**Kick-off: round robot vacuum cleaner with charging dock**

Our customer is a brand that sells household appliances online. It needs a round robot vacuum cleaner that cleans hard floors and short-pile rugs unattended and returns to its own charging dock. We plan for 30,000 a year.

**Use**
- It must pass under furniture with 90 mm of clearance. The body may be no wider than 380 mm.
- Robot and dock together weigh no more than 3.5 kg, because couriers and elderly users carry them.
- It runs for 2 hours on a 14.4 V battery, at a rated power of no more than 30 W, and recharges within 6 hours.
- Suction is 500 Pa. It travels at 0.25 m/s or faster and holds at least 0.6 litres, or 0.2 kg, of dust.
- With its side against a skirting board, it cleans to within 5 mm of the board.
- It crosses rug edges 5 mm high, stops at stairs, and notices contact from ahead and from either flank.

**What it must fit**
- The brand's adapter: 19 V, 0.6 A, with a 5.5 x 2.1 mm barrel plug.
- The brand's loop-backed wiping cloth, which the user attaches under the robot by hand.
- A dock that stands with its back against the wall and isn't fixed to wall or floor.

**Shipping and returns**
- Each unit travels alone by parcel. Assume 50 g on the product inside its carton, in any direction.
- Most returns in this class come from hair, clogged filters and robots that miss their dock. The user must be able to empty the dust, clean the filter and clear hair from whatever sweeps the floor, all without tools.

**Standards**
- IEC 60335-1 and 60335-2-2. Air and dust are those of an ordinary dry home.

Processes, suppliers and layout are open. Please come back with a design that we can tool.

## Design

**1. Two hours of battery decide how it cleans**

Four 18650 cells of 3.0 Ah give 14.4 V x 3.0 Ah = 43.2 Wh, so two hours leave 21.6 W on average. The fan takes 12 V x 0.7 A = 8.4 W, two wheel motors 3 W each and two side brush motors 1 W each: 16.4 W with all at their ratings, and an estimated 20 W with the electronics. Cells of 2.2 Ah would last only 14.4 x 2.2 / 20 = 1.6 hours. A driven brush roller of, say, 5 W would cut the run to about 1.7 hours, and it collects hair. I therefore choose suction only, with two side brushes that feed a 71 x 15 mm mouth.

**2. The fan travels in the bin**

A fan in the chassis would need a second sealed opening between bin and body. In the bin, it leaves one air joint: the inlet, with a 4 mm foam gasket squeezed by 1.4. The exhaust leaves through the bin's own rear grille. The price is a pair of sliding contacts for the motor, and weight behind the axles.

Air climbs a 30 degree duct, lifts a film flap and drops its dust in the box. It then passes a foam prefilter and a pleated element to a 56 mm shrouded impeller. At 13,000 rpm the tip runs at 38 m/s, and half the density times its square is 870 Pa, against the 500 wanted. Box and side pockets hold about 0.66 litres.

**3. Keeping the nose down**

The wheels stand on the body's centre line, so that it turns on the spot, with a caster in front. Battery, main board and brush motors sit forward, but that isn't enough. Two steel bars, 20 x 20 x 49 mm and 0.15 kg each, stand 130 mm ahead of the axles. They put 0.30 x 9.81 x 130 / 123.5 = 3.1 N on the caster, of about 5 N in all. The dock's two contacts lift with about 1.6 N each. Without the bars, they would raise the nose.

**4. Wheels that follow the floor**

Each wheel hangs on a 54 mm arm that swings 22 degrees about its motor's axis, a drop of 20 mm. A vertical slide would carry motor and leads up and down; here the motor only turns, and its leads barely flex.

| Drive | Needed | Available |
|---|---|---|
| Wheel, 52.5:1 | 11 N x 18 mm = 0.20 N m to climb a 5 mm edge | 0.10 rated, 0.39 at the 0.8 A limit |
| Side brush, 31.5:1 | 3 tips x 0.1 N (assumed) x 75 mm = 0.02 N m | 0.03 rated, 0.18 peak |
| Impeller | to be measured | 5 mN m rated, 8 peak |

- The overhung tyre puts 11 x 23.2 / 14.2 = 18 N on the inner 6 mm bush, or 0.5 MPa.
- Gear cases are PA6-GF30, which holds the gears' centres. In the wheel train, PA6 and acetal gears alternate, so that unlike plastics rub.
- The arm's spring gives 15 N x 32.4 / 54 = 9 N at the tyre, under the 11 N that the wheel carries. The arm therefore rests on its upper stop, but with only about 1 N in hand after its own weight. Reversing or braking with 1 x 54 / 35 = 1.5 N per wheel pushes it off, and rated torque gives 0.10 / 0.035 = 2.9 N, so the spring must be weaker. A switch reports a wheel that drops.

**5. Edges, hair and stairs**

The brush axes stand 97 mm to each side, and the tufts reach 75: 172 mm, against a body radius of 172.5. The TPU hubs snap onto square shafts, and the caster's roller snaps out of its fork, so hair is cleared by hand. Four infrared sensors look down, two beside the caster and one ahead of each wheel. The front pair sees an edge 20 mm before the roller reaches it.

**6. A bumper that feels its flanks**

The half-ring bumper yields 4 mm backward. Its two posts move in diamond-shaped windows, so that it also yields sideways, and its two switches face 45 degrees outward. A plain slide along the driving direction would miss flank hits. Eleven infrared pairs, 16 degrees apart behind a dark window, see furniture earlier.

**7. Finding and holding the dock**

The dock's two homing beams cross at a slit and mark the centre line; a funnel in its tongue then takes the caster. The robot's pads are 17 mm wide and the contacts 7, which leaves 5 mm of error each way for full overlap. The tongue's slot lets the roller stray by 7; there, 5 mm of each contact's width still meets its pad. The socket sits in one cheek, so that the back can touch the wall. The contacts are live only while the dock finds the robot's 10k signature.

**8. How the pieces are made**

- **Housings:** injection moulded, with 0.6 degrees of draft on most walls. Windows where the mould's halves meet lean by 3.5 degrees. Chassis and battery cover are flame-retardant PC-ABS, bumper PC-ABS, shell and bin ABS, dust box and windows PC.
- **Gears, fork and latch:** moulded in acetal or PA6. **Tyres and nozzle lip:** TPE.
- **Axles:** turned free-cutting steel. **Caster stem:** cold headed. **Bars:** sawn and drilled.
- **Contacts and leaf springs:** stamped strip. **Seals, flap, hook pads and label:** die cut.
- **Bought:** motors, battery, sensors, switches, bushes, pins, filter element, socket and screws.

**9. Leads**

Leads lie in moulded forks along the chassis, with slack at the arms and a service loop at the bumper. The battery's lead passes an 11.5 mm wide window with its plug on. The fan's socket is of another series than the brushes', so they can't be swapped.

**10. Assembly and service**

1. Build the wheel arms and brush drives on the bench.
2. Fit pads, bay contacts, duct and cliff sensors to the chassis, then arms, wheel housings, switches and springs.
3. Add brush drives, caster, bars and main board.
4. Fit button, leaf springs and bump switches to the top shell; fix it with ten screws from below.
5. Tape on the top disc, plug in and hang the bumper, and screw on its strip.
6. Add battery, cover, nozzle and brushes, and slide in the finished bin with its latch held down.

The user presses the latch, pulls out the bin, lifts the catch and swings the dust box open; the filter then pulls out by its tab. The battery lies behind a clipped cover.

**11. Check against the brief**

| Target | Verdict |
|---|---|
| 30,000 a year | met: 30,000 shots a year, where steel moulds last some 500,000 |
| Under 90 mm; 380 mm wide | met: 80 mm; 345 mm |
| 3.5 kg with dock | met: 3.0 kg |
| 14.4 V, 30 W rated | met: about 20 W with electronics; several stalls at once would exceed it, so the controller stops all drives as soon as a wheel's encoder or a brush's shunt shows one |
| 2 hours | to be tested: at an estimated 20 W, a new pack lasts 43.2 / 20 = 2.2 hours; above 21.6 W, the fan must slow down |
| Charge in 6 hours | to be tested: 3.0 / 0.57 = 5.3 hours plus the taper; 0.49 A would take 6.1 hours before the taper. The pack then draws up to 0.57 x 16.8 = 9.6 W, which leaves 1.8 of the adapter's 11.4 W for the charger's losses and the electronics; a taper of over 0.7 hours needs a stronger adapter, for which we must ask |
| 500 Pa | to be tested |
| Hard floors, short-pile rugs | to be tested; if suction alone leaves dust in the pile, it needs a driven brush and larger cells |
| Return to its dock | to be tested: the beams must bring the roller within 32 - 10 = 22 mm of the funnel's centre |
| 0.6 litres, 0.2 kg | to be tested: 0.66 litres, of which about 0.2 lie in the side pockets; unless these take 0.14, the box must grow |
| 0.25 m/s | met: 550 degrees a second at the wheel give 0.34 m/s |
| 5 mm from skirting | met: 0.5 mm |
| 5 mm rug edges | to be tested, for grip and because the soft brush hubs hang less than 2 mm above the floor |
| Stairs | to be tested: within the front pair's 20 mm, it must brake from 0.34 m/s at 0.34² / 0.04 = 2.9 m/s² or more; nothing looks down behind, so it may back only over floor that it has just crossed. A robot set into its dock by hand has crossed none, so the controller lets it back out by only 120 mm before it turns round, and until then its wheels stay on floor that the docked body covered. Its brushes sweep 207 mm from its centre, and the dock's tongue then begins at 98 + 120 = 218. As it turns, one wheel swings back to 120 + 124.5 = 245 mm behind the docked centre, 72 beyond that floor, where no sensor has looked. The instructions therefore keep stairs at least 1 m from the dock |
| Front and flank contact | to be tested: the springs centre the bumper with little more than its friction; if it sticks, they must be stiffer |
| Adapter; wiping cloth; dock at the wall | met: 5.5 x 2.1 socket; side socket and straight heel. Not shown for the cloth: its four hook pads hang at least 10 - 1.5 = 8.5 mm above the floor, so we must ask how thick it is, or lower them |
| 50 g in the carton | to be tested: the battery alone presses on its cover with 0.20 x 9.81 x 50 = 98 N, and the hold of its clips is still to be worked out |
| Cleaning without tools | met for bin, filter and brushes; the force that frees the caster's roller is to be tested |
| IEC 60335 | to be tested: the bin's plain ABS holds the fan's 0.7 A contacts, so it must pass the glow-wire test or become flame-retardant |

Other weak spots that stay open:
- The caster carries 5 N, and about 4 with a full bin. At the wheels' current limit, 2 x 0.39 / 0.1235 = 6 N would lift the nose, so the controller must keep each below 4 x 0.1235 / 2 = 0.25 N m.
- The brush trains share a gear with the wheels, so acetal runs on acetal there until the second 36-tooth gear is made of PA6.
- The latch's play can cut the inlet gasket's squeeze to 1.1 mm; if that leaks, it needs thicker foam.
- The bin's foam seals push its lid up, and with it the catch that holds the dust box, so they must stay soft.

design.py (build123d, millimetres) builds the pieces and their assembly, and ends with product, the parts list, where each made piece names the folder of its shop programs. Its other words: bodies: what moves as one, the first standing still; joins: how the copies of a body hold; joints: a tree, each at 0 in the pose drawn; stops: copies that meet at the end of a range; couples: gears, screws, belts and cables; followers: pushed along until they touch; rolls: how it runs on the floor; springs: their two ends; cables: drawn only; order: each copy with the way it comes from, and how far; show: about six seconds of the product at work; along: threaded on before the wire is fixed; bends: pressed aside as the other moves; limbs: a latch, tab or flap that bends as part of its piece; yearly: how many are made in a year; spec: the ratings, loads, sizes and flows of such a product; drives: what moves each axis; tools: tool points with their payload. Part 1 of 4:

FILE: design.py
"""Round robot vacuum cleaner with two side brushes, a rear bin that carries the fan, and its charging dock.

x points right, y forward to the dock, z up. Large mouldings are drawn where they stand in the robot.
"""
import functools
import math

from build123d import *


# ---- Mouldings and screws
DRAFT, SHUT_OFF = 0.6, 3.5  # of walls, and of windows in which the mould's halves shut on each other
WALL, DECK, THIN = 3, 2.5, 2
COVE, COVE_S = THIN / 2, 0.6  # radii of inside corners; the small one where room is short or a show face would sink
PILOT, CLEAR, BOSS = 2.3, 3.3, 6.6  # for thread-forming screws ST2.9
PILOT_S, CLEAR_S, BOSS_S = 1.75, 2.5, 5.2  # for thread-forming screws ST2.2
LEAD_IN = 0.3  # at the mouth of a bore
PEG_FIT = 1.9  # pegs that place switches and sensors by their 2 mm holes
SIDES = {"right": 1, "left": -1}

# ---- Body
R_BODY, HEIGHT = 172.5, 80
Z_UNDER, R_FLAT, R_STEP, Z_RIM = 10, 144, 150, 14  # flat underside, and its step up to the rim
Z_FLOOR = Z_UNDER + WALL
R_SHELL, R_SHELL_TOP, Z_TOP = 172, 170.5, 78
Z_DECK, R_DECK, R_DISC = 76, 160.5, 153.5
Z_CEILING = Z_DECK - DECK
Y_SHELL_END, Y_BUMPER_END = -5, 6
R_FRONT, R_LEDGE = 151.5, 161  # chassis wall behind the bumper, and its ledges in the side gaps
WELLS = [(159, -16, 10, 62), (91.5, -10, 10, 42), (94.5, -128, 10, 52), (121, 51, 10, 42), (91.5, -81.5, 16.6, 42)]  # x, y, diameter, top
FLOOR_RIBS = [((143, -47), (159, -47), 34), ((143, -70), (150, -70), 34), ((82, -100), (132, -100), 34), ((108, -71), (108, -125), 28), ((82, -24), (102, -24), 19),
              ((74, 26), (102, 26), 22), ((74, 40), (102, 40), 16), ((18, 72), (18, 83), 22), ((44, 72), (44, 83), 22), ((27.5, 106), (27.5, 141), 26),
              ((47.3, 106), (47.3, 141.5), 34), ((143, 21), (148, 21), 35), ((140, 32.2), (146, 32.2), 35), ((62, 106), (62, 136), 34),
              ((82, 112), (82, 124.5), 46)]  # from, to, top
DECK_RIBS = ([((-x, y), (x, y)) for x, y in ((70, 14), (70, 40), (58, 112))]
             + [((s * x, y0), (s * x, y1)) for x, y0, y1 in ((28, 6, 62), (56, 6, 62), (28, 80, 140)) for s in (1, -1)])
CABLE_FORKS, HOUSING_FORKS = [(85.6, -24, 1.6, 61), (88, 26, 7.4, 55)], [(139.5, 10, 2.6, 59), (137, -18, 2.8, 59)]  # x, y, width and floor of the slot
BUTTON_Y, BUTTON_D, RING_D, STRIPE_W, STRIPE_END = 89.5, 20.6, 25.6, 3, 151.5
Z_BUTTON_FLANGE, BUTTON_TRAVEL, RING_PEGS = 74.2, 0.6, [(0, 106), (0, 146)]  # the switch closes after 0.15 to 0.45
Z_PLUNGER = 2.1  # underside of the switch's plunger, above its board
GATE_WELL, GATE_FLAT = (10, 1.2), 0.7  # the top disc's gate vestige lies in a well of the deck, the button's and the sensor rail's on flats
BODY_PAD, BODY_PAD_AT, BIN_PAD, BIN_PAD_AT, PAD_T, PAD_R = (35, 22), (102.5, -59), (32, 20), (51.5, -11.5), 1.5, 0.5
LABEL, LABEL_Y, LABEL_T, LABEL_R = (49, 29), -126.5, 0.2, 1

# ---- Bumper
R_BUMPER_TOP, R_BUMPER_LIP, Z_LIP, R_STRIP = 171, 154.5, 78.3, 157
Z_STRIP = Z_RIM + WALL
BUMPER_TRAVEL = 4
R_STRIP_SCREWS, STRIP_SCREWS = 166, [23.7 * (k - 3.5) for k in range(8)]  # degrees from straight ahead
Z_STRIP_SEAT, Z_STRIP_BOSS = 16.2, 18.2
WINDOW_Z, WINDOW_END_Y, WINDOW_PLAY = (32, 50), 22, 0.08  # infrared window
BRIDGES, RAIL_STOPS, R_BRIDGE, Z_BRIDGE = (8, 40, 56, 72), (8, 56), 167, 27  # ribs behind the window, each side
BRIDGE_W, BRIDGE_FLANK = 1.8, 1.9
Z_RAIL, Z_RAIL_SKIRT, R_RAIL, R_EYES = 35, 24, 159.5, 163.5  # sensor rail
EYES, RECEIVERS, SENSOR_H = [16 * k for k in range(-5, 6)], (-24, 24), 6  # a third receiver stands on the middle sensor
GUIDE_AT, GUIDE_D, TAB_ANGLE = (153.3, 47), 6, 24  # posts of the strip in the windows of two tabs
LEAF_ANGLE, R_LEAF, Z_LEAF = 20, 142, 68
BUMP_ANGLE, R_BUMP_SWITCH, PADDLE = 45, 149.6, (5.5, 11.5, 158.55, 160.3)  # switches, and the bumper's paddles before their levers
DROP_LEVER, BUMP_LEVER = 10.8, 15.5
BUMPER_SOCKET, Z_BUMPER_SOCKET, BUMPER_PLUG = (-12, 12, 143, 152), 67.2, (-10.9, 10.9, 146, 155)  # in the chassis' front wall
CLIFFS, R_CLIFF, CLIFF = (-68, -12.5, 12.5, 68), 147, (25, 6.4, 12)
Z_CLIFF, CLIFF_PASS = 14, (-5.5, 5.5, -5.2, 0.6)  # a JST PHR-4 plug, 9.8 x 4.5, passes out of each pocket

# ---- Gears
MODULE, SHIFT, BACKLASH, PINION = 0.6, 0.3, 0.1, 12
FACE, PINION_FACE, PINION_BLANK = 3.6, 4.6, (3.8, 1.95, 4.2)  # the motors' pinion: teeth, bore, depth at which the shaft's end stops it
WHEEL_TRAIN, BRUSH_TRAIN = (24, 30, 36, 42), (36, 36, 42)
PIN_D, PIN_L, PIN_FIT, PIN_RUN = 2, 14, 1.98, 2.15  # the gears' pins are shut in at both ends
PIN_SLOT = (PIN_D + 0.05, PIN_D + 0.35)  # width and length of a pin's far seat: it takes up the unlike shrinkage of two mouldings
MOTOR_SCREWS, MOTOR_BOSS = 8.5, 6.4  # face of 370 and 500 size motors
MOTOR_370, MOTOR_500, FAN_SHAFT = (24.4, 30.8), (32, 19.5), 10

# ---- Wheel arm: origin on the pivot at the motor's face, x toward the axle, z outboard
SHAFTS = [sum(MODULE * (PINION + z) / 2 for z in WHEEL_TRAIN[:k]) for k in range(5)]
ARM, DROP = SHAFTS[-1], 22
TYRE_D, TYRE_W, TRACK, TREAD = 70, 19, 230, 1
X_ARM, Z_AXLE = 125, TYRE_D / 2
Z_TYRE = TRACK / 2 - X_ARM
R_PIVOT, R_AXLE_END, Z_SEAM, Z_COVER, Z_GEARS = 14.5, 20, 9.5, 13, 2.5
Z_PINS = 0.9
CASE_SCREWS = [(37, 16.2), (37, -16.2), (70, 13.6), (70, -13.6)]
SLEEVE_D, SLEEVE_L, TRUNNION_D = 28.6, 24.5, 8
HORN_R, HORN_FRONT, PEG_D = 33, 8, 3.5
NIB_REACH, NIB_W, Z_NIB = 2.7, 2, (9, 10.5)  # behind the peg's tip, it keeps the spring's hook on
AXLE_D, AXLE_TIP_D, AXLE_FLAT = 5.97, 3.97, 2.2  # runs in sintered bushes 6 and 4
AXLE_Z = (-14.5, -5.5, 11, 15)  # inboard end, end of the two flats, shoulder, tip
AXLE_KNURL, AXLE_THREAD, AXLE_DRILLED, AXLE_CHAMFER = (5.5, 10.3), 7, 8.5, 0.3
RIM_D = 64.6
WHEEL_OPENING = [(104, -40), (141, -40), (141, 31), (125.5, 31), (125.5, 41), (104, 41)]
HOUSING = [(101.5, -72), (144.2, -72), (144.2, 33.3), (127.7, 33.3), (127.7, 43.3), (101.5, 43.3)]
HOUSING_SCREWS = [(95, 15), (95, -28), (120, -78.5)]
Z_HOUSING = Z_AXLE + R_AXLE_END + THIN
SPRING_POST, ARM_SPRING_D, ARM_SPRING_WIRE, HOOK_SEAT = (131.3, 24), 7, 1, (4.6, 1.4)
WASHER = (7, 3.2, 0.5)
DROP_SWITCH = (133.7, -ARM + HORN_FRONT + 6.1)

# ---- Side brushes: origin of the drive on the brush's axis
BRUSH_AT, BRUSH_TURN, SEAT_D, Z_SEAT = (97, 90), 6, 55, 7
HUB_D, ARM_REACH, BRUSH_REACH, Z_ARMS, TUFT_D, TUFT_ROOT = 24, 27, 75, 4.6, 2.8, 21
BRUSH_RAKE, SOCKET_FROM = 10, 20  # the sockets aim the tufts down: free, their tips would stand 5 below the floor
BRUSH_ANGLES = (238.4, -8, 246.4)  # from each shaft to the next, output first
BRUSH_SCREWS, Z_BRUSH_CASE, Z_BRUSH_SEAM, Z_BRUSH_MOTOR = [(21.5, -28), (-21.5, -28)], 17.5, 26, 35.1
BRUSH_DOWELS = [(17.4, -26.8), (-17.4, -26.8)]
Z_BRUSH_GEARS, Z_JOURNAL, SQUARE, Z_SNAP, FELT = 19.8, 15.5, 4.2, 8, (16, 6.2, 1)

# ---- Caster, battery, nozzle
CASTER_Y, CASTER_WELL, TRAIL, ROLLER_D, ROLLER_W, ROLLER_PIN = 128.5, 42, 5, 24, 20, (3, 28)
STEM_D, STEM_HEAD, STEM_Z, STEM_GROOVE, STEM_POINT = 4, (7, 1.2), (25.8, 46), (3.2, 43.2, 0.7), 0.4
Z_CASTER_SEAT, Z_CASTER_BOSS = 31, 43
PIN_THROAT, PIN_FINGER, FINGER_SLIT = 2.6, (13.1, 1.4, 16.5), 1.2  # the roller's pin snaps past two fingers: outer side, thickness, root
BATTERY, BATTERY_Y, Z_BATTERY = (132, 19, 37), 94.7, 12.2  # four 18650 cells
PLUG, PLUG_AT, PLUG_ROOM, Z_PLUG_ROOM = (24, 5.8, 10.5), (8, 81.2), (-15, 59, 78, 87), 23.2  # the pack's plug lies under the cover
PLUG_PASS = (PLUG_ROOM[1] - 12.5, PLUG_ROOM[1] - 1, 75, 80.8)  # a JST XHP-3 plug, 9.8 x 5.7, passes from there to the main board
WEIGHT, WEIGHT_MITRE, WEIGHT_AT, WEIGHT_HOLES, WEIGHT_HOLE_D = (49, 20), 45, (6, 130, 44), [(19, 5), (45, -5.5)], 3.4  # mean length, side; middle of its inner end
COVER = [(-68.3, 77.5, 12), (68.3, 77.5, 12), (68.3, 123, 2), (41, 136, 4), (-41, 136, 4), (-68.3, 123, 2)]
COVER_CLIP_Y, COVER_TAB, COVER_GATE_X = (108, 121.5), (24, 32, 74.6, 79.5), 38.5  # the tabs hook over ledges of the floor
CHARGE_X, CHARGE_Y, Z_CHARGE_FOOT, CHARGE_PAD = 37.5, 119.5, 21, (17, 6.4, 14.2)  # screw; pad's width, from, to
CHARGE_CORNERS = [(CHARGE_PAD[0] / 2, CHARGE_PAD[1], 1), (CHARGE_PAD[0] / 2, CHARGE_PAD[2] - 2.5, 1.5), (CHARGE_PAD[0] / 2 - 4, CHARGE_PAD[2], 4)]
NOZZLE_FRAME, NOZZLE_INSERT = (-73, 73, 9.5, 70), (-69.5, 69.5, 19, 66)
MOUTH = (-35.5, 35.5, 40, 55)
NOZZLE_LIP = [(-41, 25.5), (41, 25.5), (63.5, 49), (63.5, 61), (-63.5, 61), (-63.5, 49)]
LIP_STUDS, NOZZLE_CLIP_X = [(-56, 51), (56, 51), (-30, 30), (30, 30)], (52, 66)
Z_NOZZLE, Z_NOZZLE_ROOF = 7, 20
DUCT_Y, DUCT_SLOPE, DUCT_BORE, DUCT_END, DUCT_FLANGE, DUCT_SCREW = 48, 30, (73, 16), 2.1, (48.5, 22), (44, 47)
Z_DUCT = Z_NOZZLE_ROOF + WALL
INLET, INLET_R = (-34, 34, 42.6, 56.6), 3
INLET_GASKET, INLET_GASKET_T = (-39, 39, 37.6, 61.6, 8), 4  # squeezed by 1.4, and by 1.1 with the latch's play taken up
FLAP, FLAP_T, Z_FLAP_ROOT, FLAP_OPEN = (-37, 37, 40, 62.8, 2), 0.05, 60, 50  # 40 Pa lift it so far

# ---- Bin
BIN_SIDE, BIN_FLARE, BIN_CORNER = 79.5, -131.5, (90, -146.5)
R_GRILLE, R_GRILLE_TOP, Z_BIN = 172.8, 172.2, 70.5
Z_BIN_WALL, BIN_WING = Z_BIN - THIN, 83.3
Y_BOX_FRONT, Y_BOX_RIM, Y_BIN_FRONT, BIN_TRAVEL = -0.5, -56, -58, 175
Y_FLAP = Y_BOX_FRONT - THIN
BIN_WELLS = [(68, -89, 9, 42), (73.4, -137.5, 9, 42)]
VENT_PITCH, VENT_LOWEST, VENT_COLUMNS = (5.62, 4.7), 20.2, 15
VENT_SIZES = [(9, 5.8, 3.4), (11, 5, 2.9), (13, 4.2, 2.4), (15, 2.8, 1.7)]  # up to this column: width, height
LATCH_W, LATCH_Z, LATCH_POCKET, LATCH_TRAVEL = 33.4, 37, (30, 44, 65), 4
Y_LATCH_GUIDE, LATCH_PLAY, Y_TONGUE, TONGUE_H, TONGUE_RAMP = -167.4, 0.08, -167.1, 2.9, 32
LATCH_SPRING_Y, LATCH_SPRING_D, LATCH_SPRING_WIRE = -161, 6.5, 0.55
Z_FINGER = 65.8  # floor of the recess under the catch's tip
HINGE_Y, HINGE_R, HINGE_EARS, BOX_SWING = -51, 3.5, [(70, 74.5), (-74.3, -79.3)], 95
HINGE_Z = Z_UNDER + HINGE_R
CATCH_W, CATCH_T, CATCH_Y, CATCH_TIP, CATCH_HOOK, CATCH_LIFT = 26, 1.6, -37, -30, 2, 6  # keeps the dust box shut
FAN_Y, IMPELLER_D, EYE_D, VANES, Z_FAN_DECK, Z_FAN_MOTOR = -117, 56, 26, 7, 19, 35.2
FAN_SCREWS, FAN_EAR, FAN_BAY, Y_PARTITION = [(32, -92), (-32, -92), (-32, -141)], 1.5, 41, -81
LID_WELLS = [(FAN_BAY + 7.2, -67, 9, 24)]  # screwed from above, they hold the lid down on the foam seals and back the filter's walls
FAN_DOWELS = [(0.88 * x, FAN_Y + 0.88 * (y - FAN_Y)) for x, y in FAN_SCREWS[::2]]
VOLUTE, FAN_TONGUE = [(29.5, None), (30, -122), (30.7, -180), (31.2, -225), (31.7, -270), (33.3, -315), (35.5, -360)], 12.5  # radius, angle
FILTER, FILTER_FLANGE, FILTER_Y = (-37.4, 37.4, 25.2, 66.1), (-43, 43, 23.4, 67.9), (-59.2, -74.5)  # above the rim of the open dust box
Y_FILTER_SEAT, Z_SILL, FILTER_TAB = FILTER_Y[0] - 1.5, 22.8, (38, 53)
FILTER_SEAL_T, FILTER_SQUEEZE, DECK_GASKET_T, DECK_SQUEEZE = 5, 0.9, 3, 1.1
PREFILTER, PREFILTER_T, BOX_GASKET_T = (-35.9, 35.9, 26.7, 64.6, 0.8), 2, 3
PREFILTER_SLIT = (-1.5, 1.5, FILTER_TAB[0] + 0.3, FILTER_TAB[1] - 0.3, 0.5)
CONTACT_Y, BAY_CONTACT_X, Z_BAY_CONTACT, Z_WIPE = -113, 90, 66, (49, 61)

# ---- Boards
BOARD_T = 1.6
MAIN_BOARD, Z_MAIN_BOARD = (-60, 60, 34, 120), 56.5
MAIN_SCREWS = [(s * 54, y) for s in (1, -1) for y in (41, 115.5)]
BUTTON_BOARD, BUTTON_SCREWS, Z_BUTTON_BOARD = (-21, 21, -20, 10), [(16.5, 0), (-16.5, 0)], 65
DOCK_BOARD, DOCK_BOARD_Y, DOCK_LEADS, JACK_LEADS = (-60, 60, 46, 84), 195, (14, 51), (36, 40.2)
BEAM_X, DOCK_LAMP_X = 3.8, -12
# Side-entry sockets of the main board (JST PH; XH for battery and dock, XA for the fan): edge, place along it, pins
SOCKETS = {"wheel right": ("+x", 56, 7), "brush right": ("+x", 71, 2), "cliff right": ("+x", 82, 4), "battery": ("+x", 102, 3),
           "wheel left": ("-x", 56, 7), "brush left": ("-x", 71, 2), "cliff left": ("-x", 82, 4), "button": ("-x", 95, 5), "charge": ("-x", 106.5, 2),
           "bump left": ("+y", -35, 3), "cliff front left": ("+y", -24, 4), "eyes": ("+y", 0, 10), "cliff front right": ("+y", 24, 4),
           "bump right": ("+y", 35, 3), "fan": ("-y", 43, 2)}

# ---- Dock
DOCK_X, DOCK_DRAFT, Z_DOCK_BASE, Z_DOCK_CAP, DOCK_HEIGHT = -2, 1.5, 5, 90.5, 98
DOCK_FRONT, DOCK_NOSE, DOCK_WING, DOCK_BACK = 176.5, (59, 168.5), (91.5, 212), 225.5
SIDE_WINDOW, SIDE_BEVEL, Z_SIDE_WINDOW, FRONT_WINDOW_D, Z_FRONT_WINDOW = (12, 6, 4.5), 42, 63, 16, 70  # side window: between the centres of its ends, their radii
BEAM_SLIT, FRONT_WINDOW_T = (3.6, 13), 1.6
DOCK_TONGUE, DOCK_FUNNEL, DOCK_WELL, DOCK_RIB_X, Z_JACK = (62, 98), (32, 17, 122), (46, 209, 9, 42), 28, 12.5  # funnel: mouth, slot, where they meet
DOCK_CONTACT_Y, Z_DOCK_CONTACT = 186, 8.2
DOCK_FEET = [(s * x, y) for s in (1, -1) for x, y in ((53, 110), (70, 203))]

# ---- Bent strips: centre line (y, z) from the foot, width, thickness, inside radius
LEAF = ([(-4, 0.15), (20, 0.15), (26.6, -13.5), (25.1, -17.2)], 5, 0.3, 1.5)  # its nose slides on the bumper's wall above the window
BAY_CONTACT = ([(-4, 0.15), (6, 0.15), (8.85, -7.5), (8.85, -14.5)], 7, 0.3, 0.8)
BAY_DIMPLE = (2, 0.6, 3.5)  # flat top, height, distance from the strip's end
BIN_CONTACT = ([(-9, 0.15), (0, 0.15), (0, -2.3), (-18, -2.3)], 8, 0.3, 0.3)
CHARGE_STRIP = ([(-4, 0.25), (5.2, 0.25), (5.2, -10.95), (CHARGE_PAD[2], -10.95)], 7, 0.5, 0.5)
DOCK_CONTACT = ([(-7, 0.4), (5, 0.4), (10, -4.6), (48, -4.6), (54, 1.2), (60, 1.2), (66.5, -3.4)], 7, 0.8, 2)

CUT, KEEP = Mode.SUBTRACT, Mode.INTERSECT


# ---- Sketches and drafted features that all mouldings use
def polar(r, degrees, at=(0, 0)):
    return at[0] + r * math.cos(math.radians(degrees)), at[1] + r * math.sin(math.radians(degrees))


def ahead(r, degrees):
    """A point so many degrees to the right of straight ahead."""
    return polar(r, 90 - degrees)


def flat(points):
    """A polygon; a third number rounds that corner."""
    clockwise = sum(a[0] * b[1] - a[1] * b[0] for a, b in zip(points, points[1:] + points[:1])) < 0
    face = Face(Wire.make_polygon([p[:2] for p in (points[::-1] if clockwise else points)]))
    for x, y, r in (p for p in points if len(p) > 2 and p[2]):
        face = face.fillet_2d(r, [face.vertices().sort_by_distance((x, y, 0))[0]])
    return face


def rect(x0, x1, y0, y1, r=0):
    return flat([(x0, y0, r), (x1, y0, r), (x1, y1, r), (x0, y1, r)])


def centred(w, h, r=0):
    return rect(-w / 2, w / 2, -h / 2, h / 2, r)


def disc(d, at=(0, 0)):
    return Face(Wire.make_circle(d / 2, Plane((*at, 0))))


def grown(face, by):
    return Face(face.outer_wire().offset_2d(by, kind=Kind.INTERSECTION))


def merged(*faces):
    return faces[0].fuse(*faces[1:]).clean().face()


def belt(circles):
    """The outline of a belt round circles (x, y, r), given counter-clockwise."""
    ways = [math.degrees(math.atan2(b[1] - a[1], b[0] - a[0]) - math.acos((a[2] - b[2]) / math.dist(a[:2], b[:2])))
            for a, b in zip(circles, circles[1:] + circles[:1])]
    edges = []
    for k, (x, y, r) in enumerate(circles):
        a, b, after = ways[k - 1], ways[k], circles[(k + 1) % len(circles)]
        edges.append(Edge.make_three_point_arc(*(polar(r, t, (x, y)) for t in (a, a + (b - a) % 360 / 2, b))))
        edges.append(Edge.make_line(polar(r, b, (x, y)), polar(after[2], b, after)))
    return Face(Wire(edges))


def prism(face, z0, z1, draft=DRAFT):
    """The sketch extruded from z0 to z1; it narrows on the way, or widens with a negative draft."""
    solid = Solid.extrude(Pos(0, 0, z0) * face, (0, 0, z1 - z0))
    if not draft:
        return solid
    walls = [f for f in solid.faces() if abs(f.normal_at().Z) < 0.5]
    return solid.draft(walls, Plane((0, 0, z0), z_dir=(0, 0, z1 - z0)), draft)


def rearward(face, y0, y1, draft=DRAFT):
    """As prism, for a sketch in x and z that is extruded along y."""
    return Plane.XZ * prism(face, -y0, -y1, draft)


def across(face, x0, x1):
    """A sketch in y and z, extruded along x."""
    return Plane.YZ * prism(face, x0, x1, 0)


def post(at, d, z0, z1, draft=DRAFT):
    return prism(disc(d, at[:2]), z0, z1, draft)


def bore(at, d, z0, z1):
    return post(at, d, z0, z1, 0)


def pilot(at, d, mouth, end):
    """The cored hole of a thread-forming screw."""
    return post(at, d + 0.1, mouth, end)


def eased(at, d, mouth, end, lead=LEAD_IN):
    """A bore with a lead-in at its mouth."""
    return turned([(0, mouth), (d / 2 + lead, mouth), (d / 2, mouth + math.copysign(lead, end - mouth)), (d / 2, end), (0, end)], at)


def pin_slot(at, angle, mouth, end, size=PIN_SLOT, lead=0.4):
    """The seat of a pin, with a lead-in; it is long along the line of centres, which lies at that angle."""
    wide, long = size
    slot = belt([(*polar(s * (long - wide) / 2, angle, at), wide / 2) for s in (1, -1)])
    return prism(slot, mouth, end, 0) + prism(slot, mouth + math.copysign(lead, end - mouth), mouth, -45)


def gate_relief(at, angle, z0, z1):
    """Room for the vestige of a neighbour's edge gate, which stands at that place and points that way."""
    return Pos(*at) * Rot(0, 0, angle) * prism(rect(-1, GATE_FLAT + 0.1, -3.5, 3.5, 0.5), z0, z1, 0)


def peg(at, d, root, tip):
    """A moulded dowel with a lead-in at its tip."""
    return turned([(0, root), (d / 2, root), (d / 2, tip - math.copysign(LEAD_IN, tip - root)), (d / 2 - LEAD_IN, tip), (0, tip)], at)


def rib(a, b, t, z0, z1):
    """A straight wall from a to b, t thick at its root z0."""
    turn = math.degrees(math.atan2(b[1] - a[1], b[0] - a[0]))
    return Pos(*a) * Rot(0, 0, turn) * prism(rect(0, math.dist(a, b), -t / 2, t / 2), z0, z1)


def cable_fork(x, y, slot, floor, t, z0):
    """A rib along x with a slot in its top, into which leads are pressed."""
    reach, top = slot / 2 + 2.2 + (floor - z0) / 80, floor + 4
    return rib((x - reach, y), (x + reach, y), t, z0, top) - prism(rect(x - slot / 2, x + slot / 2, y - t, y + t), floor, top, -DRAFT)


def kerb(face, t, z0, z1):
    """A wall just inside an outline, t thick at its root z0."""
    return prism(face, z0, z1) - prism(grown(face, -t), z0, z1, -DRAFT)


def level_edges(solid, at, axis=Axis.Z):
    """Its edges that lie square to the axis, at that place."""
    return solid.edges().filter_by(lambda edge: all(abs((edge @ t).dot(axis.direction) - at) < 1e-3 for t in (0, 0.3, 1)))


def coved(room, at, r=COVE, axis=Axis.Z):
    """A pocket that meets its floor, at that place on the axis, in a radius."""
    return room.fillet(r, level_edges(room, at, axis))


def wall_feet(solid, below):
    """The edges along which its walls stand on the floors that lie below that height."""
    floors = solid.faces().filter_by(lambda face: face.normal_at().Z > 0.5 and face.center().Z < below)
    rims = [edge for floor in floors for edge in floor.edges()]
    return ShapeList(edge for edge in rims if rims.count(edge) == 1 and edge.is_interior)


def turned(profile, at=(0, 0)):
    """A profile of (r, z) revolved about an upright axis; the seam lies to the rear."""
    return Pos(*at) * Rot(0, 0, -90) * Solid.revolve(Plane.XZ * flat(profile), 360, Axis.Z)


def both(*shapes):
    return [s for shape in shapes for s in (shape, shape.mirror(Plane.YZ))]


def pair(points):
    return [(s * p[0], *p[1:]) for p in points for s in (1, -1)]


def symmetric(half):
    return half + [(-p[0], *p[1:]) for p in reversed(half)]


def below_underside():
    return turned([(0, 0), (200, 0), (200, Z_RIM), (R_STEP, Z_RIM), (R_FLAT, Z_UNDER), (0, Z_UNDER)])


def floor_line(t):
    """The inner face of a floor t thick, from the axis outward."""
    return [(0, Z_UNDER + t), (R_FLAT - 0.7, Z_UNDER + t), (R_STEP - 0.7, Z_RIM + t)]


def well_towers(wells, z0):
    return [post(w, w[2] + 2 * THIN, z0, w[3]) for w in wells]


def well_hollows(wells, z0):
    seats = [w[3] + math.copysign(WALL, z0 - w[3]) for w in wells]
    return [s for w, seat in zip(wells, seats) for s in (coved(post(w, w[2], z0, seat), seat), bore(w, CLEAR, seat, w[3]))]


def hanging_bosses(wells, z):
    return [post(w, BOSS, w[3], z, -DRAFT) for w in wells]


def hanging_cores(wells, z):
    """Pilot holes from below, met by wider cores from above."""
    return [s for w in wells for s in (pilot(w, PILOT, w[3], w[3] + 12), post(w, 3.4, w[3] + 12, z, -DRAFT))]


def u_clip(width, span, top, barb):
    """A hairpin spring along y that stands on the underside; its free leg, at +x, has a barb that catches on the floor."""
    leg = 1.6
    with BuildPart() as clip:
        add(prism(rect(0, span, 0, width), Z_UNDER, top))
        add(prism(rect(leg, span - leg, -1, width + 1), Z_UNDER, top - leg), mode=CUT)
        add(rearward(flat([(span - 1, Z_FLOOR + 0.05), (span + barb, Z_FLOOR + 0.05), (span + barb, Z_FLOOR + 0.6), (span - 1, Z_FLOOR + 4)]), 2, width - 2, 0))
    return clip.part


def bent_strip(path, width, t, r):
    """A strip along a centre line in y and z, with bends of inside radius r."""
    points = [Vector(*p) for p in path]
    ways = [(b - a).normalized() for a, b in zip(points, points[1:])]
    left = [Vector(-u.Y, u.X) for u in ways]
    edges = [Edge.make_line(p + n * t / 2, p - n * t / 2) for p, n in ((points[0], left[0]), (points[-1], left[-1]))]
    for off in (t / 2, -t / 2):
        at = points[0] + left[0] * off
        for k, corner in enumerate(points[1:-1]):
            back = (r + t / 2) * math.tan(math.radians(ways[k].get_angle(ways[k + 1])) / 2)
            start, end = corner - ways[k] * back + left[k] * off, corner + ways[k + 1] * back + left[k + 1] * off
            edges += [Edge.make_line(at, start), Edge.make_tangent_arc(start, ways[k], end)]
            at = end
        edges.append(Edge.make_line(at, points[-1] + left[-1] * off))
    return across(Face(Wire.combine(edges)[0]), -width / 2, width / 2)


def spur(teeth):
    """Involute teeth, pressure angle 20 degrees; pinions are shifted out and wheels in. A tooth points along +x."""
    shift, pressure = SHIFT if teeth == PINION else -SHIFT, math.radians(20)
    pitch = MODULE * teeth / 2
    base, root, tip = pitch * math.cos(pressure), pitch + MODULE * (shift - 1.25), pitch + MODULE * (shift + 0.95)
    thick = MODULE * (math.pi / 2 + 2 * shift * math.tan(pressure)) - BACKLASH / 2

    def half(r):
        roll = math.acos(min(base / r, 1))
        return math.degrees(thick / 2 / pitch + math.tan(pressure) - pressure - math.tan(roll) + roll)

    low = max(base, root)
    flank, edges = (low, (low + tip) / 2, tip), []
    for a in (360 * k / teeth for k in range(teeth)):
        for s in (-1, 1):
            edges.append(Edge.make_three_point_arc(*(polar(r, a + s * half(r)) for r in flank)))
            if root < low:
                edges.append(Edge.make_line(polar(root, a + s * half(low)), polar(low, a + s * half(low))))
        edges.append(Edge.make_line(polar(tip, a - half(tip)), polar(tip, a + half(tip))))
        edges.append(Edge.make_line(polar(root, a + half(low)), polar(root, a + 360 / teeth - half(low))))
    return Face(Wire.combine(edges)[0])


def in_mesh(centres, wheels):
    """The angle of each shaft, motor first, at which its wheel meshes with the pinion before it."""
    angles = [0]
    for a, b, teeth in zip(centres, centres[1:], wheels):
        line = math.degrees(math.atan2(b[1] - a[1], b[0] - a[0]))
        angles.append((line + 180 - (180 - (line - angles[-1]) * PINION) / teeth) % (360 / teeth))
    return angles


# ---- Chassis and top
def bay_outline():
    return flat(symmetric([(BIN_SIDE + 1.1, 0.3, 1.5), (BIN_SIDE + 1.1, BIN_FLARE + 0.5), (BIN_CORNER[0] + 8.4, BIN_CORNER[1] - 9.3), (BIN_CORNER[0] + 8.4, -190)]))


def brush_place(side):
    return Pos(side * BRUSH_AT[0], BRUSH_AT[1]) * Rot(0, 0, side * BRUSH_TURN)


def charge_windows(z0, z1):
    w, y0, y1 = CHARGE_PAD
    window = flat(symmetric([(w / 2 + 0.3, y0 - 1.8, 1), (w / 2 + 0.3, y1 - 2.3, 1.5), (w / 2 - 3.9, y1 + 0.3, 4)]))
    return both(Pos(CHARGE_X, CHARGE_Y) * prism(window, z0, z1, 0))


def cliff_place(angle):
    return Rot(0, 0, -angle) * Pos(0, R_CLIFF)


def cliff_pockets():
    return [cliff_place(a) * prism(centred(*CLIFF[:2], 1), Z_UNDER - 1, Z_CLIFF + CLIFF[2]) for a in CLIFFS]


def nozzle_pocket():
    return grown(rect(*NOZZLE_FRAME, 1), 0.3)


def battery_pocket():
    return Pos(0, BATTERY_Y) * centred(BATTERY[0] + 1.6, BATTERY[1] + 1.4, 1.5)


Z_BATTERY_ROOF = Z_BATTERY + BATTERY[2] + 0.3


def deep_pockets():
    """For the nozzle, the pack, its plug and the cliff sensors."""
    pockets = (nozzle_pocket(), Z_UNDER - 1, Z_NOZZLE_ROOF), (battery_pocket(), Z_UNDER, Z_BATTERY_ROOF), (rect(*PLUG_ROOM, 1.5), Z_UNDER, Z_PLUG_ROOM)
    return [coved(prism(outline, mouth, roof), roof) for outline, mouth, roof in pockets] + cliff_pockets()


def tab_outlines():
    """The right-hand tabs that lie on the bumper strip: a plain one, one with a window for the strip's post, and the ledge in the side gap."""
    x, y = GUIDE_AT
    return [Rot(0, 0, -TAB_ANGLE) * rect(-7, 7, R_FRONT - 1, R_STRIP + 5, 1), flat([(146.5, y - 13), (x + 7, y - 13, 2), (x + 7, y - 1, 4), (x + 3, y + 7, 3), (140, y + 7)]),
            flat([(R_FRONT - 1.5, Y_SHELL_END), (R_LEDGE, Y_SHELL_END), (R_LEDGE - 0.4, 12, 1), (R_FRONT - 2, 12)])]


def guide_window():
    """A diamond whose sides lie square to the two switches: the bumper yields backward and sideways, and its springs centre it again."""
    (x, y), half, play = GUIDE_AT, BUMPER_TRAVEL / 2, 0.4
    return belt([(*polar(half - play, a, (x, y - half)), GUIDE_D / 2 + play) for a in (0, 90, 180, 270)])


def finger_recesses():
    """Behind the legs of the nozzle's clips."""
    return both(prism(rect(NOZZLE_CLIP_X[0] - 0.5, NOZZLE_CLIP_X[1] + 0.5, -1, 5), Z_UNDER + 1.8, Z_UNDER - 1, -SHUT_OFF))


def wall_windows():
    """Windows that are formed from above: for the cover's tabs, the nozzle's barbs and clips, the pack's lead and the cliff sensors' plugs."""
    (a, b), (x0, x1, tip, root), z_room = NOZZLE_CLIP_X, COVER_TAB, Z_PLUG_ROOM + 2.2
    sides = [(rect(x0 - 0.5, x1 + 0.5, tip - 0.4, root + 1), Z_UNDER + THIN - 0.1, z_room), (rect(a, b, 68.5, 74), Z_FLOOR + 1, Z_DUCT), (rect(a - 0.5, b + 0.5, 4.4, 10), Z_FLOOR, Z_DUCT)]
    return [*both(*[prism(*window, -SHUT_OFF) for window in sides]), prism(rect(*PLUG_PASS), Z_FLOOR + 3.5, z_room, -SHUT_OFF),
            *[cliff_place(angle) * prism(rect(*CLIFF_PASS), 22, Z_CLIFF + CLIFF[2] + THIN, -SHUT_OFF) for angle in CLIFFS]]


WEIGHT_SCREWS = [(WEIGHT_AT[0] + x, WEIGHT_AT[1] + y) for x, y in WEIGHT_HOLES]
Z_WEIGHT = (WEIGHT_AT[2] - WEIGHT[1] / 2, WEIGHT_AT[2] + WEIGHT[1] / 2)


def arm_bearings():
    """The two seats of the right wheel's arm, half in the chassis and half in the wheel housing."""
    return [across(disc(SLEEVE_D + 0.1, (-ARM, Z_AXLE)), 99, 106), across(disc(TRUNNION_D + 0.3, (-ARM, Z_AXLE)), 140, 146)]


def feet(walls, floor, region):
    """The radii in which walls meet the chassis' floor, within a region where it lies flat at that height."""
    for wall in (wall for wall in walls if wall.intersect(region)):
        low, high = wall.bounding_box().min, wall.bounding_box().max
        whole = wall + prism(rect(low.X - THIN, high.X + THIN, low.Y - THIN, high.Y + THIN), floor - 1, floor, 0)
        yield from (whole.fillet(COVE, wall_feet(whole, floor + 1)) & region).solids()

@functools.cache
def make_chassis():
    r_rim, z_wall, z_bay = R_SHELL - WALL - 0.3, Z_CEILING - 0.2, Z_BIN_WALL - 0.2
    caster, cliff = (0, CASTER_Y), centred(*CLIFF[:2], 1)
    brush_bosses = [tuple((brush_place(-1) * Pos(*p)).position)[:2] for p in BRUSH_SCREWS]
    z_tabs = Z_STRIP + 0.2, Z_STRIP + 0.2 + WALL
    with BuildPart() as front_wall:
        add(turned([(R_FRONT - 3.4, Z_RIM), (R_FRONT, Z_RIM), (R_FRONT - 0.6, z_wall), (R_FRONT - 2.8, z_wall)]))
        add(prism(rect(-200, 200, Y_SHELL_END, 200), Z_RIM, z_wall), mode=KEEP)
        for angle, width, z in ((LEAF_ANGLE, LEAF[1] + 0.8, 62), (BUMP_ANGLE, 18, 65), (0, 2 * BUMPER_SOCKET[1] + 0.3, Z_BUMPER_SOCKET)):  # leaf springs, bump switches, socket
            notch = Rot(0, 0, -angle) * prism(rect(-width / 2, width / 2, 140, 160), z, HEIGHT, -DRAFT)
            add(both(notch) if angle else notch, mode=CUT)
    with BuildPart() as bay_wall:
        add(prism(grown(bay_outline(), 3.3), Z_UNDER, z_bay))
        add(post((0, 0), 2 * r_rim - 1, Z_UNDER, z_bay, 1.4), mode=KEEP)
        add(prism(rect(-41, 41, -2, 5), INLET[2] - 7, HEIGHT, -DRAFT), mode=CUT)  # the duct passes
        add(both(prism(rect(75, 88, CONTACT_Y - 5, CONTACT_Y + 5), 47, HEIGHT, -DRAFT)), mode=CUT)  # bay contacts
        # Ramps lift the wings of a bin that is offered low onto the walls
        ramps = [((CONTACT_Y - 4, z_bay), (CONTACT_Y - 44, z_bay - 16)), ((CONTACT_Y + 9, z_bay), (CONTACT_Y + 4, z_bay - 2))]
        add(both(*[across(flat([top, foot, (foot[0], HEIGHT), (top[0], HEIGHT)]), 75, 105) for top, foot in ramps]), mode=CUT)
    nozzle_housing, towers = prism(grown(nozzle_pocket(), 2.7), Z_UNDER, Z_DUCT), well_towers(pair(WELLS), Z_UNDER)
    kerbs = both(kerb(flat(HOUSING), 2.2, Z_UNDER, Z_AXLE) - prism(rect(140, 146, 21.5, 31.5), Z_UNDER, HEIGHT, 0))
    ribs = [rib(a, b, 2, Z_UNDER, z) for a, b, z in FLOOR_RIBS]
    walls = [bay_wall.part, nozzle_housing, *kerbs, *towers, *both(*ribs[:4])]  # what has a radius at its foot; these ribs brace the rear rim
    ledges = both(prism(rect(NOZZLE_CLIP_X[0] - 0.5, NOZZLE_CLIP_X[1] + 0.5, 0, 10), Z_FLOOR, Z_DUCT, 0))  # they stay flat for the nozzle's clips
    middle = bore((0, 0), 2 * R_FLAT + 4, Z_FLOOR - 1, Z_FLOOR + THIN) - ledges
    rim = (bore((0, 0), 2 * r_rim - 0.4, Z_STRIP - 1, Z_STRIP + THIN) - bore((0, 0), 2 * R_STEP, 0, HEIGHT)) & prism(rect(-200, 200, -200, Y_SHELL_END), 0, HEIGHT, 0)
    with BuildPart() as chassis:
        with BuildSketch(Plane.YZ):
            Polygon(*floor_line(WALL), (r_rim, Z_STRIP), (r_rim, Z_UNDER), (0, Z_UNDER), align=None)
        revolve(axis=Axis.Z)
        add(prism(rect(-200, 200, Y_SHELL_END, 200), 0, 20, 0) - bore((0, 0), 2 * R_FRONT, 0, 20), mode=CUT)
        add([*feet(walls, Z_FLOOR, middle), *feet(walls, Z_STRIP, rim)])
        add([front_wall.part, bay_wall.part])
        # Housings of what is fitted from below
        add([nozzle_housing, prism(grown(flat(COVER), 2.4), Z_UNDER, Z_FLOOR + 2.1),
             prism(grown(battery_pocket(), WALL), Z_UNDER, Z_BATTERY_ROOF + WALL), post(caster, CASTER_WELL + 3.8, Z_UNDER, Z_CASTER_SEAT + WALL),
             post(caster, 8.4, Z_CASTER_SEAT, Z_CASTER_BOSS), prism(grown(rect(*PLUG_ROOM), 2.2), Z_UNDER, Z_PLUG_ROOM + 2.2)])
        add([cliff_place(a) * prism(grown(cliff, 1.7), Z_UNDER, Z_CLIFF + CLIFF[2] + THIN) for a in CLIFFS])
        add(towers)
        # Webs that close gaps too narrow for the mould's steel
        add(both(rib((BIN_SIDE + 2.5, WELLS[1][1]), WELLS[1][:2], 10.6, Z_UNDER, WELLS[1][3] - 0.3), rib((WELLS[3][0], HOUSING[-1][1] - 1), WELLS[3][:2], 10.6, Z_UNDER, Z_AXLE),
                 prism(flat([(8, 146), (19, 139), (22, 141), (20, 148.3), (8, 149.5)]), Z_UNDER, Z_CLIFF + CLIFF[2] + 1.7)) + [rib((0, BATTERY_Y + 11), (0, CASTER_Y - 14), 26, Z_UNDER, Z_CASTER_SEAT)])
        # Lower halves of the wheel housings, bosses and ribs
        add(kerbs)
        add([post(p, BOSS + 0.4, Z_UNDER, Z_AXLE) for p in pair(HOUSING_SCREWS)]
            + both(*[rib(p, (p[0] + 7.5, p[1]) if p[0] < 100 else (p[0], p[1] + 7.5), THIN, Z_UNDER, Z_AXLE) for p in HOUSING_SCREWS]))
        add(both(*[post(p, BOSS + 0.4, Z_UNDER, Z_BRUSH_SEAM - THIN) for p in brush_bosses]))
        add([post(p, BOSS + 0.9, Z_FLOOR, Z_MAIN_BOARD) for p in MAIN_SCREWS])
        add(both(post((CHARGE_X, CHARGE_Y), BOSS_S + 0.3, Z_FLOOR, Z_CHARGE_FOOT), post((BAY_CONTACT_X, CONTACT_Y), BOSS_S + 0.7, Z_UNDER, Z_BAY_CONTACT),
                 rib((BIN_SIDE + 2, CONTACT_Y), (BAY_CONTACT_X, CONTACT_Y), THIN, Z_UNDER, 44)))
        add(both(*ribs, *[cable_fork(*f, 2.6, Z_UNDER) for f in CABLE_FORKS]))
        add([post(p, BOSS + 0.2, Z_FLOOR, Z_WEIGHT[0]) for p in pair(WEIGHT_SCREWS)])
        add([below_underside(), prism(bay_outline(), Z_UNDER, HEIGHT, -DRAFT)], mode=CUT)
        guide = flat([(BIN_SIDE + u, CONTACT_Y + v) for u, v in ((1.9, 20), (0.5, 14), (0.5, 8), (1.9, 2))])
        add(both(prism(guide, Z_UNDER, Z_WIPE[0] - 4)))  # these centre the bin between its contacts
        # Cones round the brushes, clipped by the step of the underside
        cone = turned([(0, Z_SEAT), (15, Z_SEAT), (SEAT_D / 2 + 1.25, Z_UNDER + 0.3), (SEAT_D / 2, Z_FLOOR - 0.3), (16.2, Z_FLOOR - 0.3), (16, 15), (0, 15)], BRUSH_AT)
        add(both(cone & turned([(0, 4), (R_FLAT - 7, 4), (R_STEP - 1, Z_RIM), (R_STEP - 1, 20), (0, 20)])))
        hollow = turned([(16.3, Z_SEAT + 2.8), (24, Z_FLOOR - 0.8), (24.1, Z_FLOOR + 0.5), (16.2, Z_FLOOR + 0.5)], BRUSH_AT)
        add(both(hollow & post((0, 0), 2 * R_FLAT - 6, 0, 20, -DRAFT)), mode=CUT)
        add(both(post(BRUSH_AT, HUB_D + 4, Z_SEAT - 1, Z_FLOOR - 0.1), bore(BRUSH_AT, 10.3, Z_UNDER, 16)), mode=CUT)
        add(both(*[prism(outline, *z_tabs, 0) for outline in tab_outlines()]))
        add(both(prism(guide_window(), Z_STRIP, 22, 0)), mode=CUT)
        # Pockets from below
        add(prism(grown(flat(COVER), 0.3), Z_SEAT, Z_UNDER + THIN + 0.05, 0), mode=CUT)
        add(deep_pockets(), mode=CUT)
        add(both(gate_relief((NOZZLE_FRAME[1], sum(NOZZLE_FRAME[2:]) / 2), 0, Z_UNDER, Z_UNDER + THIN), gate_relief((COVER_GATE_X, COVER[3][1]), 90, Z_UNDER, Z_UNDER + THIN + 0.05)), mode=CUT)
        add(post(caster, CASTER_WELL + 3.6, Z_FLOOR + 2, Z_UNDER))
        add(both(post(DUCT_SCREW, BOSS + 0.2, Z_NOZZLE_ROOF, 13)))
        add([coved(post(caster, CASTER_WELL, Z_UNDER, Z_CASTER_SEAT), Z_CASTER_SEAT), bore(caster, STEM_D + 0.2, Z_CASTER_SEAT, Z_CASTER_BOSS)], mode=CUT)
        add(well_hollows(pair(WELLS), Z_UNDER - 1) + both(post((16.2, 146), 2.4, Z_CASTER_SEAT + WALL, Z_RIM + 1.5)), mode=CUT)
        add([s for p in MAIN_SCREWS for s in (post(p, 4, Z_UNDER + 1, Z_MAIN_BOARD - 10), pilot(p, PILOT, Z_MAIN_BOARD, Z_MAIN_BOARD - 10))], mode=CUT)
        # Openings
        add(both(prism(flat(WHEEL_OPENING), Z_UNDER - 1, Z_FLOOR + 3, 0), prism(rect(140, 142.3, -12, 8), Z_UNDER - 1, Z_FLOOR + 0.5, 0)), mode=CUT)
        add(both(*arm_bearings()), mode=CUT)
        add([prism(grown(rect(*MOUTH, 2), 0.5), Z_NOZZLE_ROOF - 1, Z_DUCT, 0), *charge_windows(Z_UNDER, 16), *wall_windows()], mode=CUT)
        add(both(prism(rect(66, 75, COVER_CLIP_Y[0] - 0.4, COVER_CLIP_Y[1] + 0.4), Z_SEAT, 16, 0),
                 prism(flat([(70, COVER_CLIP_Y[0] - 0.4), (76, COVER_CLIP_Y[0] - 0.4), (79, COVER_CLIP_Y[0] + 4), (79, COVER_CLIP_Y[1] + 0.4), (70, COVER_CLIP_Y[1] + 0.4)]), Z_SEAT, Z_UNDER + 1, 0),
                 prism(rect(COVER_TAB[0] - 0.5, COVER_TAB[1] + 0.5, COVER_TAB[2] + 2, 78), Z_SEAT, Z_UNDER + THIN, 0),
                 prism(rect(NOZZLE_CLIP_X[0] - 0.5, NOZZLE_CLIP_X[1] + 0.5, 4.4, 10), Z_SEAT, Z_FLOOR, 0)) + finger_recesses(), mode=CUT)
        add([pilot(p, PILOT, Z_AXLE, Z_AXLE - 14) for p in pair(HOUSING_SCREWS)] + [pilot(p, PILOT, Z_BRUSH_SEAM - THIN, Z_FLOOR) for p in pair(brush_bosses)]
            + [pilot(p, PILOT, Z_WEIGHT[0], Z_FLOOR + 3) for p in pair(WEIGHT_SCREWS)]
            + both(pilot(DUCT_SCREW, PILOT, Z_DUCT, 14.6), pilot((CHARGE_X, CHARGE_Y), PILOT_S, Z_CHARGE_FOOT, 13.8),
                   pilot((BAY_CONTACT_X, CONTACT_Y), PILOT_S, Z_BAY_CONTACT, Z_BAY_CONTACT - 10)), mode=CUT)
    return chassis.part


def switch_pins(at, z0, z1):
    return [bore((at[0] + s * 3.25, at[1]), PEG_FIT, z0, z1) for s in (1, -1)]


BUMP_FRAME = Rot(0, 0, -BUMP_ANGLE)  # of the right-hand switch, y outward


def rear_half():
    return prism(rect(-220, 220, -220, Y_SHELL_END - 0.6), Z_RIM, HEIGHT, -DRAFT)


def bin_opening():
    return prism(rect(-BIN_CORNER[0] - 1.9, BIN_CORNER[0] + 1.9, -210, -120), Z_RIM, Z_BIN + 0.4)


def shell_room():
    """The inside of the top shell's rear wall and ring."""
    room = turned([(0, Z_RIM), (R_SHELL - WALL, Z_RIM), (R_SHELL_TOP - WALL, Z_TOP - WALL, COVE), (R_DECK + 1, Z_TOP - WALL), (R_DECK + 0.5, Z_CEILING), (0, Z_CEILING)])
    return room & prism(rect(-200, 200, -200, Y_SHELL_END - 2.2), Z_RIM, HEIGHT)


@functools.cache
def make_top_shell():
    leaf_bosses = pair([ahead(R_LEAF, LEAF_ANGLE)])
    board_bosses = [(x, BUTTON_Y + y) for x, y in BUTTON_SCREWS]
    with BuildPart() as shell:
        with BuildSketch(Plane.YZ):
            Polygon((0, Z_RIM), (R_SHELL, Z_RIM), (R_SHELL_TOP, Z_TOP), (R_DISC + 0.3, Z_TOP), (R_DISC + 0.2, Z_DECK), (0, Z_DECK), align=None)
        revolve(axis=Axis.Z)
        fillet(shell.edges().filter_by(GeomType.CIRCLE).group_by(Axis.Z)[-1].sort_by(SortBy.RADIUS)[-1], 1.2)
        add(rear_half(), mode=KEEP)
        add([shell_room(), post((0, 0), 2 * R_FRONT + 2, Z_RIM, Z_CEILING), bore((0, 0), 2 * (R_SHELL - WALL - 0.1), Z_RIM, Z_STRIP)], mode=CUT)
        add(bore((0, 0), 2 * R_DECK, Z_CEILING, Z_DECK))
        hollow = turned([(R_DISC + 2.2, Z_CEILING), (R_DECK + 2, Z_CEILING), (R_DECK + 2, Z_TOP - WALL), (R_DISC + 2.7, Z_TOP - WALL)])
        add([bin_opening(), hollow & prism(rect(-200, 200, -200, Y_SHELL_END - 3), Z_CEILING, HEIGHT)], mode=CUT)
        # Bosses, rails over the bin and stiffening ribs
        add(hanging_bosses(pair(WELLS), Z_DECK - 0.3))
        add([post(p, BOSS_S + 0.3, Z_CEILING, Z_LEAF) for p in leaf_bosses] + [post(p, BOSS_S + 0.3, Z_CEILING, Z_BUTTON_BOARD) for p in board_bosses])
        add(both(*[BUMP_FRAME * pin for pin in switch_pins((0, R_BUMP_SWITCH), Z_CEILING - 5.5, Z_CEILING)],
                 *[rib((x, 0), (x, y), 1.5, Z_CEILING, Z_BIN + 0.3) for x, y in ((82, -128), (30, -148))])
            + [rib((-82.7, y), (82.7, y), 1.5, Z_CEILING, Z_BIN + 0.8) for y in (-2, -60, -93, -126)])
        add([rib(a, b, 1.6, Z_CEILING, Z_CEILING - 6) for a, b in DECK_RIBS])
        add([s for w in pair(WELLS) for s in (hanging_cores([w], Z_DECK) if math.hypot(*w[:2]) < R_DISC else [pilot(w, PILOT, w[3], Z_DECK - 0.5)])], mode=CUT)
        add([pilot(p, PILOT_S, z, Z_DECK - 1) for spots, z in ((leaf_bosses, Z_LEAF), (board_bosses, Z_BUTTON_BOARD)) for p in spots], mode=CUT)
        add([bore((0, BUTTON_Y), BUTTON_D + 3, Z_CEILING, Z_DECK), eased(RING_PEGS[0], 2.1, Z_DECK, Z_CEILING), pin_slot(RING_PEGS[1], 90, Z_DECK, Z_CEILING, (2.1, 2.8))], mode=CUT)
        z_stop = Z_BUTTON_FLANGE - BUTTON_TRAVEL  # four lugs take a foot's press off the switch
        add([rib(polar(BUTTON_D / 2 - 1.1, a, (0, BUTTON_Y)), polar(14.5, a, (0, BUTTON_Y)), 5, z_stop, z_stop - DECK) for a in (0, 90, 180, 270)])
        d, deep = GATE_WELL
        add(post((0, 0), d + 2 * DECK, Z_CEILING, Z_CEILING - deep, 45))
        add(post((0, 0), d, Z_DECK, Z_DECK - deep, 45), mode=CUT)
        x0, x1, y = PADDLE[0] - 0.5, PADDLE[1] + 3.5, PADDLE[2] - 3.2
        add(both(BUMP_FRAME * prism(flat([(x0, y), (x1, y), (x1, y + 10), (x0 - 10, y + 10)]), Z_CEILING, Z_DECK, 0)), mode=CUT)  # the bumper's paddles pass
    return shell.part


def ring_outline(play=0):
    return merged(disc(RING_D + 2 * play, (0, BUTTON_Y)), rect(-STRIPE_W / 2 - play, STRIPE_W / 2 + play, BUTTON_Y, STRIPE_END + play))


def make_top_disc():
    with BuildPart() as cover:
        with BuildSketch(Plane.XY.offset(Z_DECK)):
            Circle(R_DISC)
        extrude(amount=Z_TOP - Z_DECK)
        chamfer(cover.edges().group_by(Axis.Z)[-1], 0.4)
        add(prism(ring_outline(0.1), Z_DECK, Z_TOP, 0), mode=CUT)
    return cover.part


def make_light_ring():
    """The light guide round the button; it also keeps the button in."""
    with BuildPart() as ring:
        extrude(Pos(0, 0, Z_DECK) * ring_outline(), Z_TOP - Z_DECK, dir=(0, 0, 1))
        add(bore((0, BUTTON_Y), BUTTON_D + 0.4, Z_DECK, Z_TOP), mode=CUT)
        add([peg(p, 2, Z_DECK, Z_DECK - 2) for p in RING_PEGS])  # these place it on the deck
    return ring.part


def make_button():
    """Smoked, so that the lamps light the ring through its flange; it has 0.3 of play, and never presses its switch by itself."""
    r, z_stem = BUTTON_D / 2, Z_BUTTON_BOARD + 5
    with BuildPart() as button:
        with BuildSketch(Plane.XZ):
            Polygon((0, z_stem), (1.5, z_stem), (1.6, 77.2), (r - 1.7, 77.2), (r - 1.6, Z_BUTTON_FLANGE), (r + 1.2, Z_BUTTON_FLANGE), (r + 1.2, Z_DECK - 0.3),
                    (r, Z_DECK - 0.3), (r - 0.05, 79), (0, 79), align=None)
        revolve(axis=Axis.Z)
        fillet(button.edges().filter_by(GeomType.CIRCLE).group_by(Axis.Z)[-1], 0.7)
        add(prism(rect(r + 1.2 - GATE_FLAT, 2 * r, -r, r), Z_BUTTON_FLANGE, Z_DECK, 0), mode=CUT)
    return button.part


# ---- Bumper
def bumper_radius(z):
    return R_BODY + (R_BUMPER_TOP - R_BODY) * (z - Z_STRIP) / (HEIGHT - Z_STRIP)


def front_half():
    return prism(rect(-200, 200, Y_BUMPER_END + 0.3, 200), Z_RIM, HEIGHT + 1, -DRAFT)


def bumper_room():
    return turned([(0, Z_RIM), (bumper_radius(Z_RIM) - WALL, Z_RIM), (bumper_radius(Z_LIP) - WALL, Z_LIP), (0, Z_LIP)])


def window_band(play):
    """The bevelled band that the infrared window fills; without play it is the window's seat, which opens right through the wall."""
    z0, z1, bevel = WINDOW_Z[0] + play, WINDOW_Z[1] - play, 0.25
    steps = [(0, 0), (THIN, bevel * THIN)] if play else [(-0.4, -0.4 * bevel), (THIN + 0.1, bevel * (THIN + 0.1)), (WALL + 0.2, bevel * (THIN + 0.2))]
    band = turned([(bumper_radius(z0) - depth, z0 + rise) for depth, rise in steps] + [(bumper_radius(z1) - depth, z1 - rise) for depth, rise in reversed(steps)])
    return band & prism(rect(-200, 200, WINDOW_END_Y + play, 200), WINDOW_Z[0] - 1, HEIGHT, SHUT_OFF)


def bridge_run(angle):
    """How far a rib behind the window widens inward: its rear flank runs along y, as the window's slide does."""
    return BRIDGE_FLANK * math.tan(math.radians(angle + 1.7))


def bridge_outline(angle):
    """The section of such a rib on the right."""
    out, half, run = R_BODY - 2.2, BRIDGE_W / 2, bridge_run(angle)
    return Rot(0, 0, -angle) * flat([(-half, R_BRIDGE), (half + run, R_BRIDGE), (half + run, out - BRIDGE_FLANK), (half, out), (-half, out)])


@functools.cache
def make_bumper():
    x0, x1, y0, _ = PADDLE
    behind_window = turned([(0, Z_RIM), (bumper_radius(Z_RIM) - THIN - 0.04, Z_RIM), (bumper_radius(HEIGHT) - THIN - 0.04, HEIGHT), (0, HEIGHT)])
    with BuildPart() as bumper:
        with BuildSketch(Plane.YZ):
            Polygon((R_BUMPER_LIP, HEIGHT), (R_BUMPER_TOP, HEIGHT), (R_BODY, Z_STRIP), (R_BUMPER_LIP - 1, Z_STRIP), align=None)
        revolve(axis=Axis.Z)
        fillet(bumper.edges().filter_by(GeomType.CIRCLE).group_by(Axis.Z)[-1], 1)
        add(front_half(), mode=KEEP)
        add([bumper_room(), window_band(0)], mode=CUT)
        # Ribs that bridge the window and back it; the sensor rail keys on them and stops under four fins
        add(both(*[prism(grown(bridge_outline(a), 0.4), Z_LIP, Z_BRIDGE) & behind_window for a in BRIDGES]))
        add(both(*[rib(ahead(R_BRIDGE - 1.8, a), ahead(R_BRIDGE + 1, a), 2.2, Z_LIP, Z_RAIL) for a in RAIL_STOPS]))
        # Skids on the deck, and paddles that press the bump switches
        add(both(*[rib(ahead(R_DECK - 2.5, a), ahead(R_BUMPER_TOP - 1.5, a), 1.4, Z_LIP, Z_DECK + 0.1) for a in (12, 60, 82)],
                 BUMP_FRAME * prism(rect(*PADDLE), Z_LIP, Z_CEILING - 6), BUMP_FRAME * rib(((x0 + x1) / 2, y0 + 1), ((x0 + x1) / 2, R_BUMPER_TOP - 2), 1.6, Z_LIP, Z_CEILING - 6)))
    return bumper.part


def make_bumper_window():
    with BuildPart() as window:
        add(window_band(WINDOW_PLAY))
    return window.part


def make_sensor_rail():
    """Keyed on the bumper's ribs and welded: a shelf for the sensors, with the bosses of the strip's screws."""
    z0, spots = Z_RAIL_SKIRT, [ahead(R_STRIP_SCREWS, a) for a in STRIP_SCREWS]
    r0, r1 = bumper_radius(z0) - WALL, bumper_radius(Z_RAIL) - WALL
    with BuildPart() as rail:
        with BuildSketch(Plane.YZ):
            add(flat([(R_RAIL, Z_RAIL), (r1, Z_RAIL), (r0, z0), (r0 - 1.6, z0), (r1 - 1.6, Z_RAIL - THIN, COVE), (R_RAIL, Z_RAIL - THIN)]))
        revolve(axis=Axis.Z)
        add(prism(rect(-200, 200, Y_BUMPER_END + 5, r0 - GATE_FLAT), z0, HEIGHT), mode=KEEP)
        add(prism(rect(-17, 17, r0 - GATE_FLAT - 1.8, r0 - 1.3), Z_RAIL - 1, z0))  # backs the gate's flat
        add([post(p, BOSS_S, Z_STRIP_BOSS, Z_RAIL - 1, -DRAFT) for p in spots])
        add([s for p in spots for s in (pilot(p, PILOT_S, Z_STRIP_BOSS, Z_STRIP_BOSS + 7), post(p, 2.6, Z_STRIP_BOSS + 7, Z_RAIL, -DRAFT))], mode=CUT)
        half = BRIDGE_W / 2 + 0.1
        add(both(*[Rot(0, 0, -a) * prism(rect(-half, half + bridge_run(a), R_BRIDGE - 0.1, R_BODY), z0, Z_RAIL, -DRAFT) for a in BRIDGES]), mode=CUT)
        for a in (*EYES, *RECEIVERS):  # a pin and a back stop for each sensor
            add([Rot(0, 0, -a) * s for s in (post((0, R_EYES), PEG_FIT + 0.06, Z_RAIL, Z_RAIL + 3 + (0 if a else SENSOR_H), 0.5), prism(rect(-3, 3, R_RAIL + 0.2, R_EYES - 2.55), Z_RAIL, Z_RAIL + 2, 0))])
    return rail.part
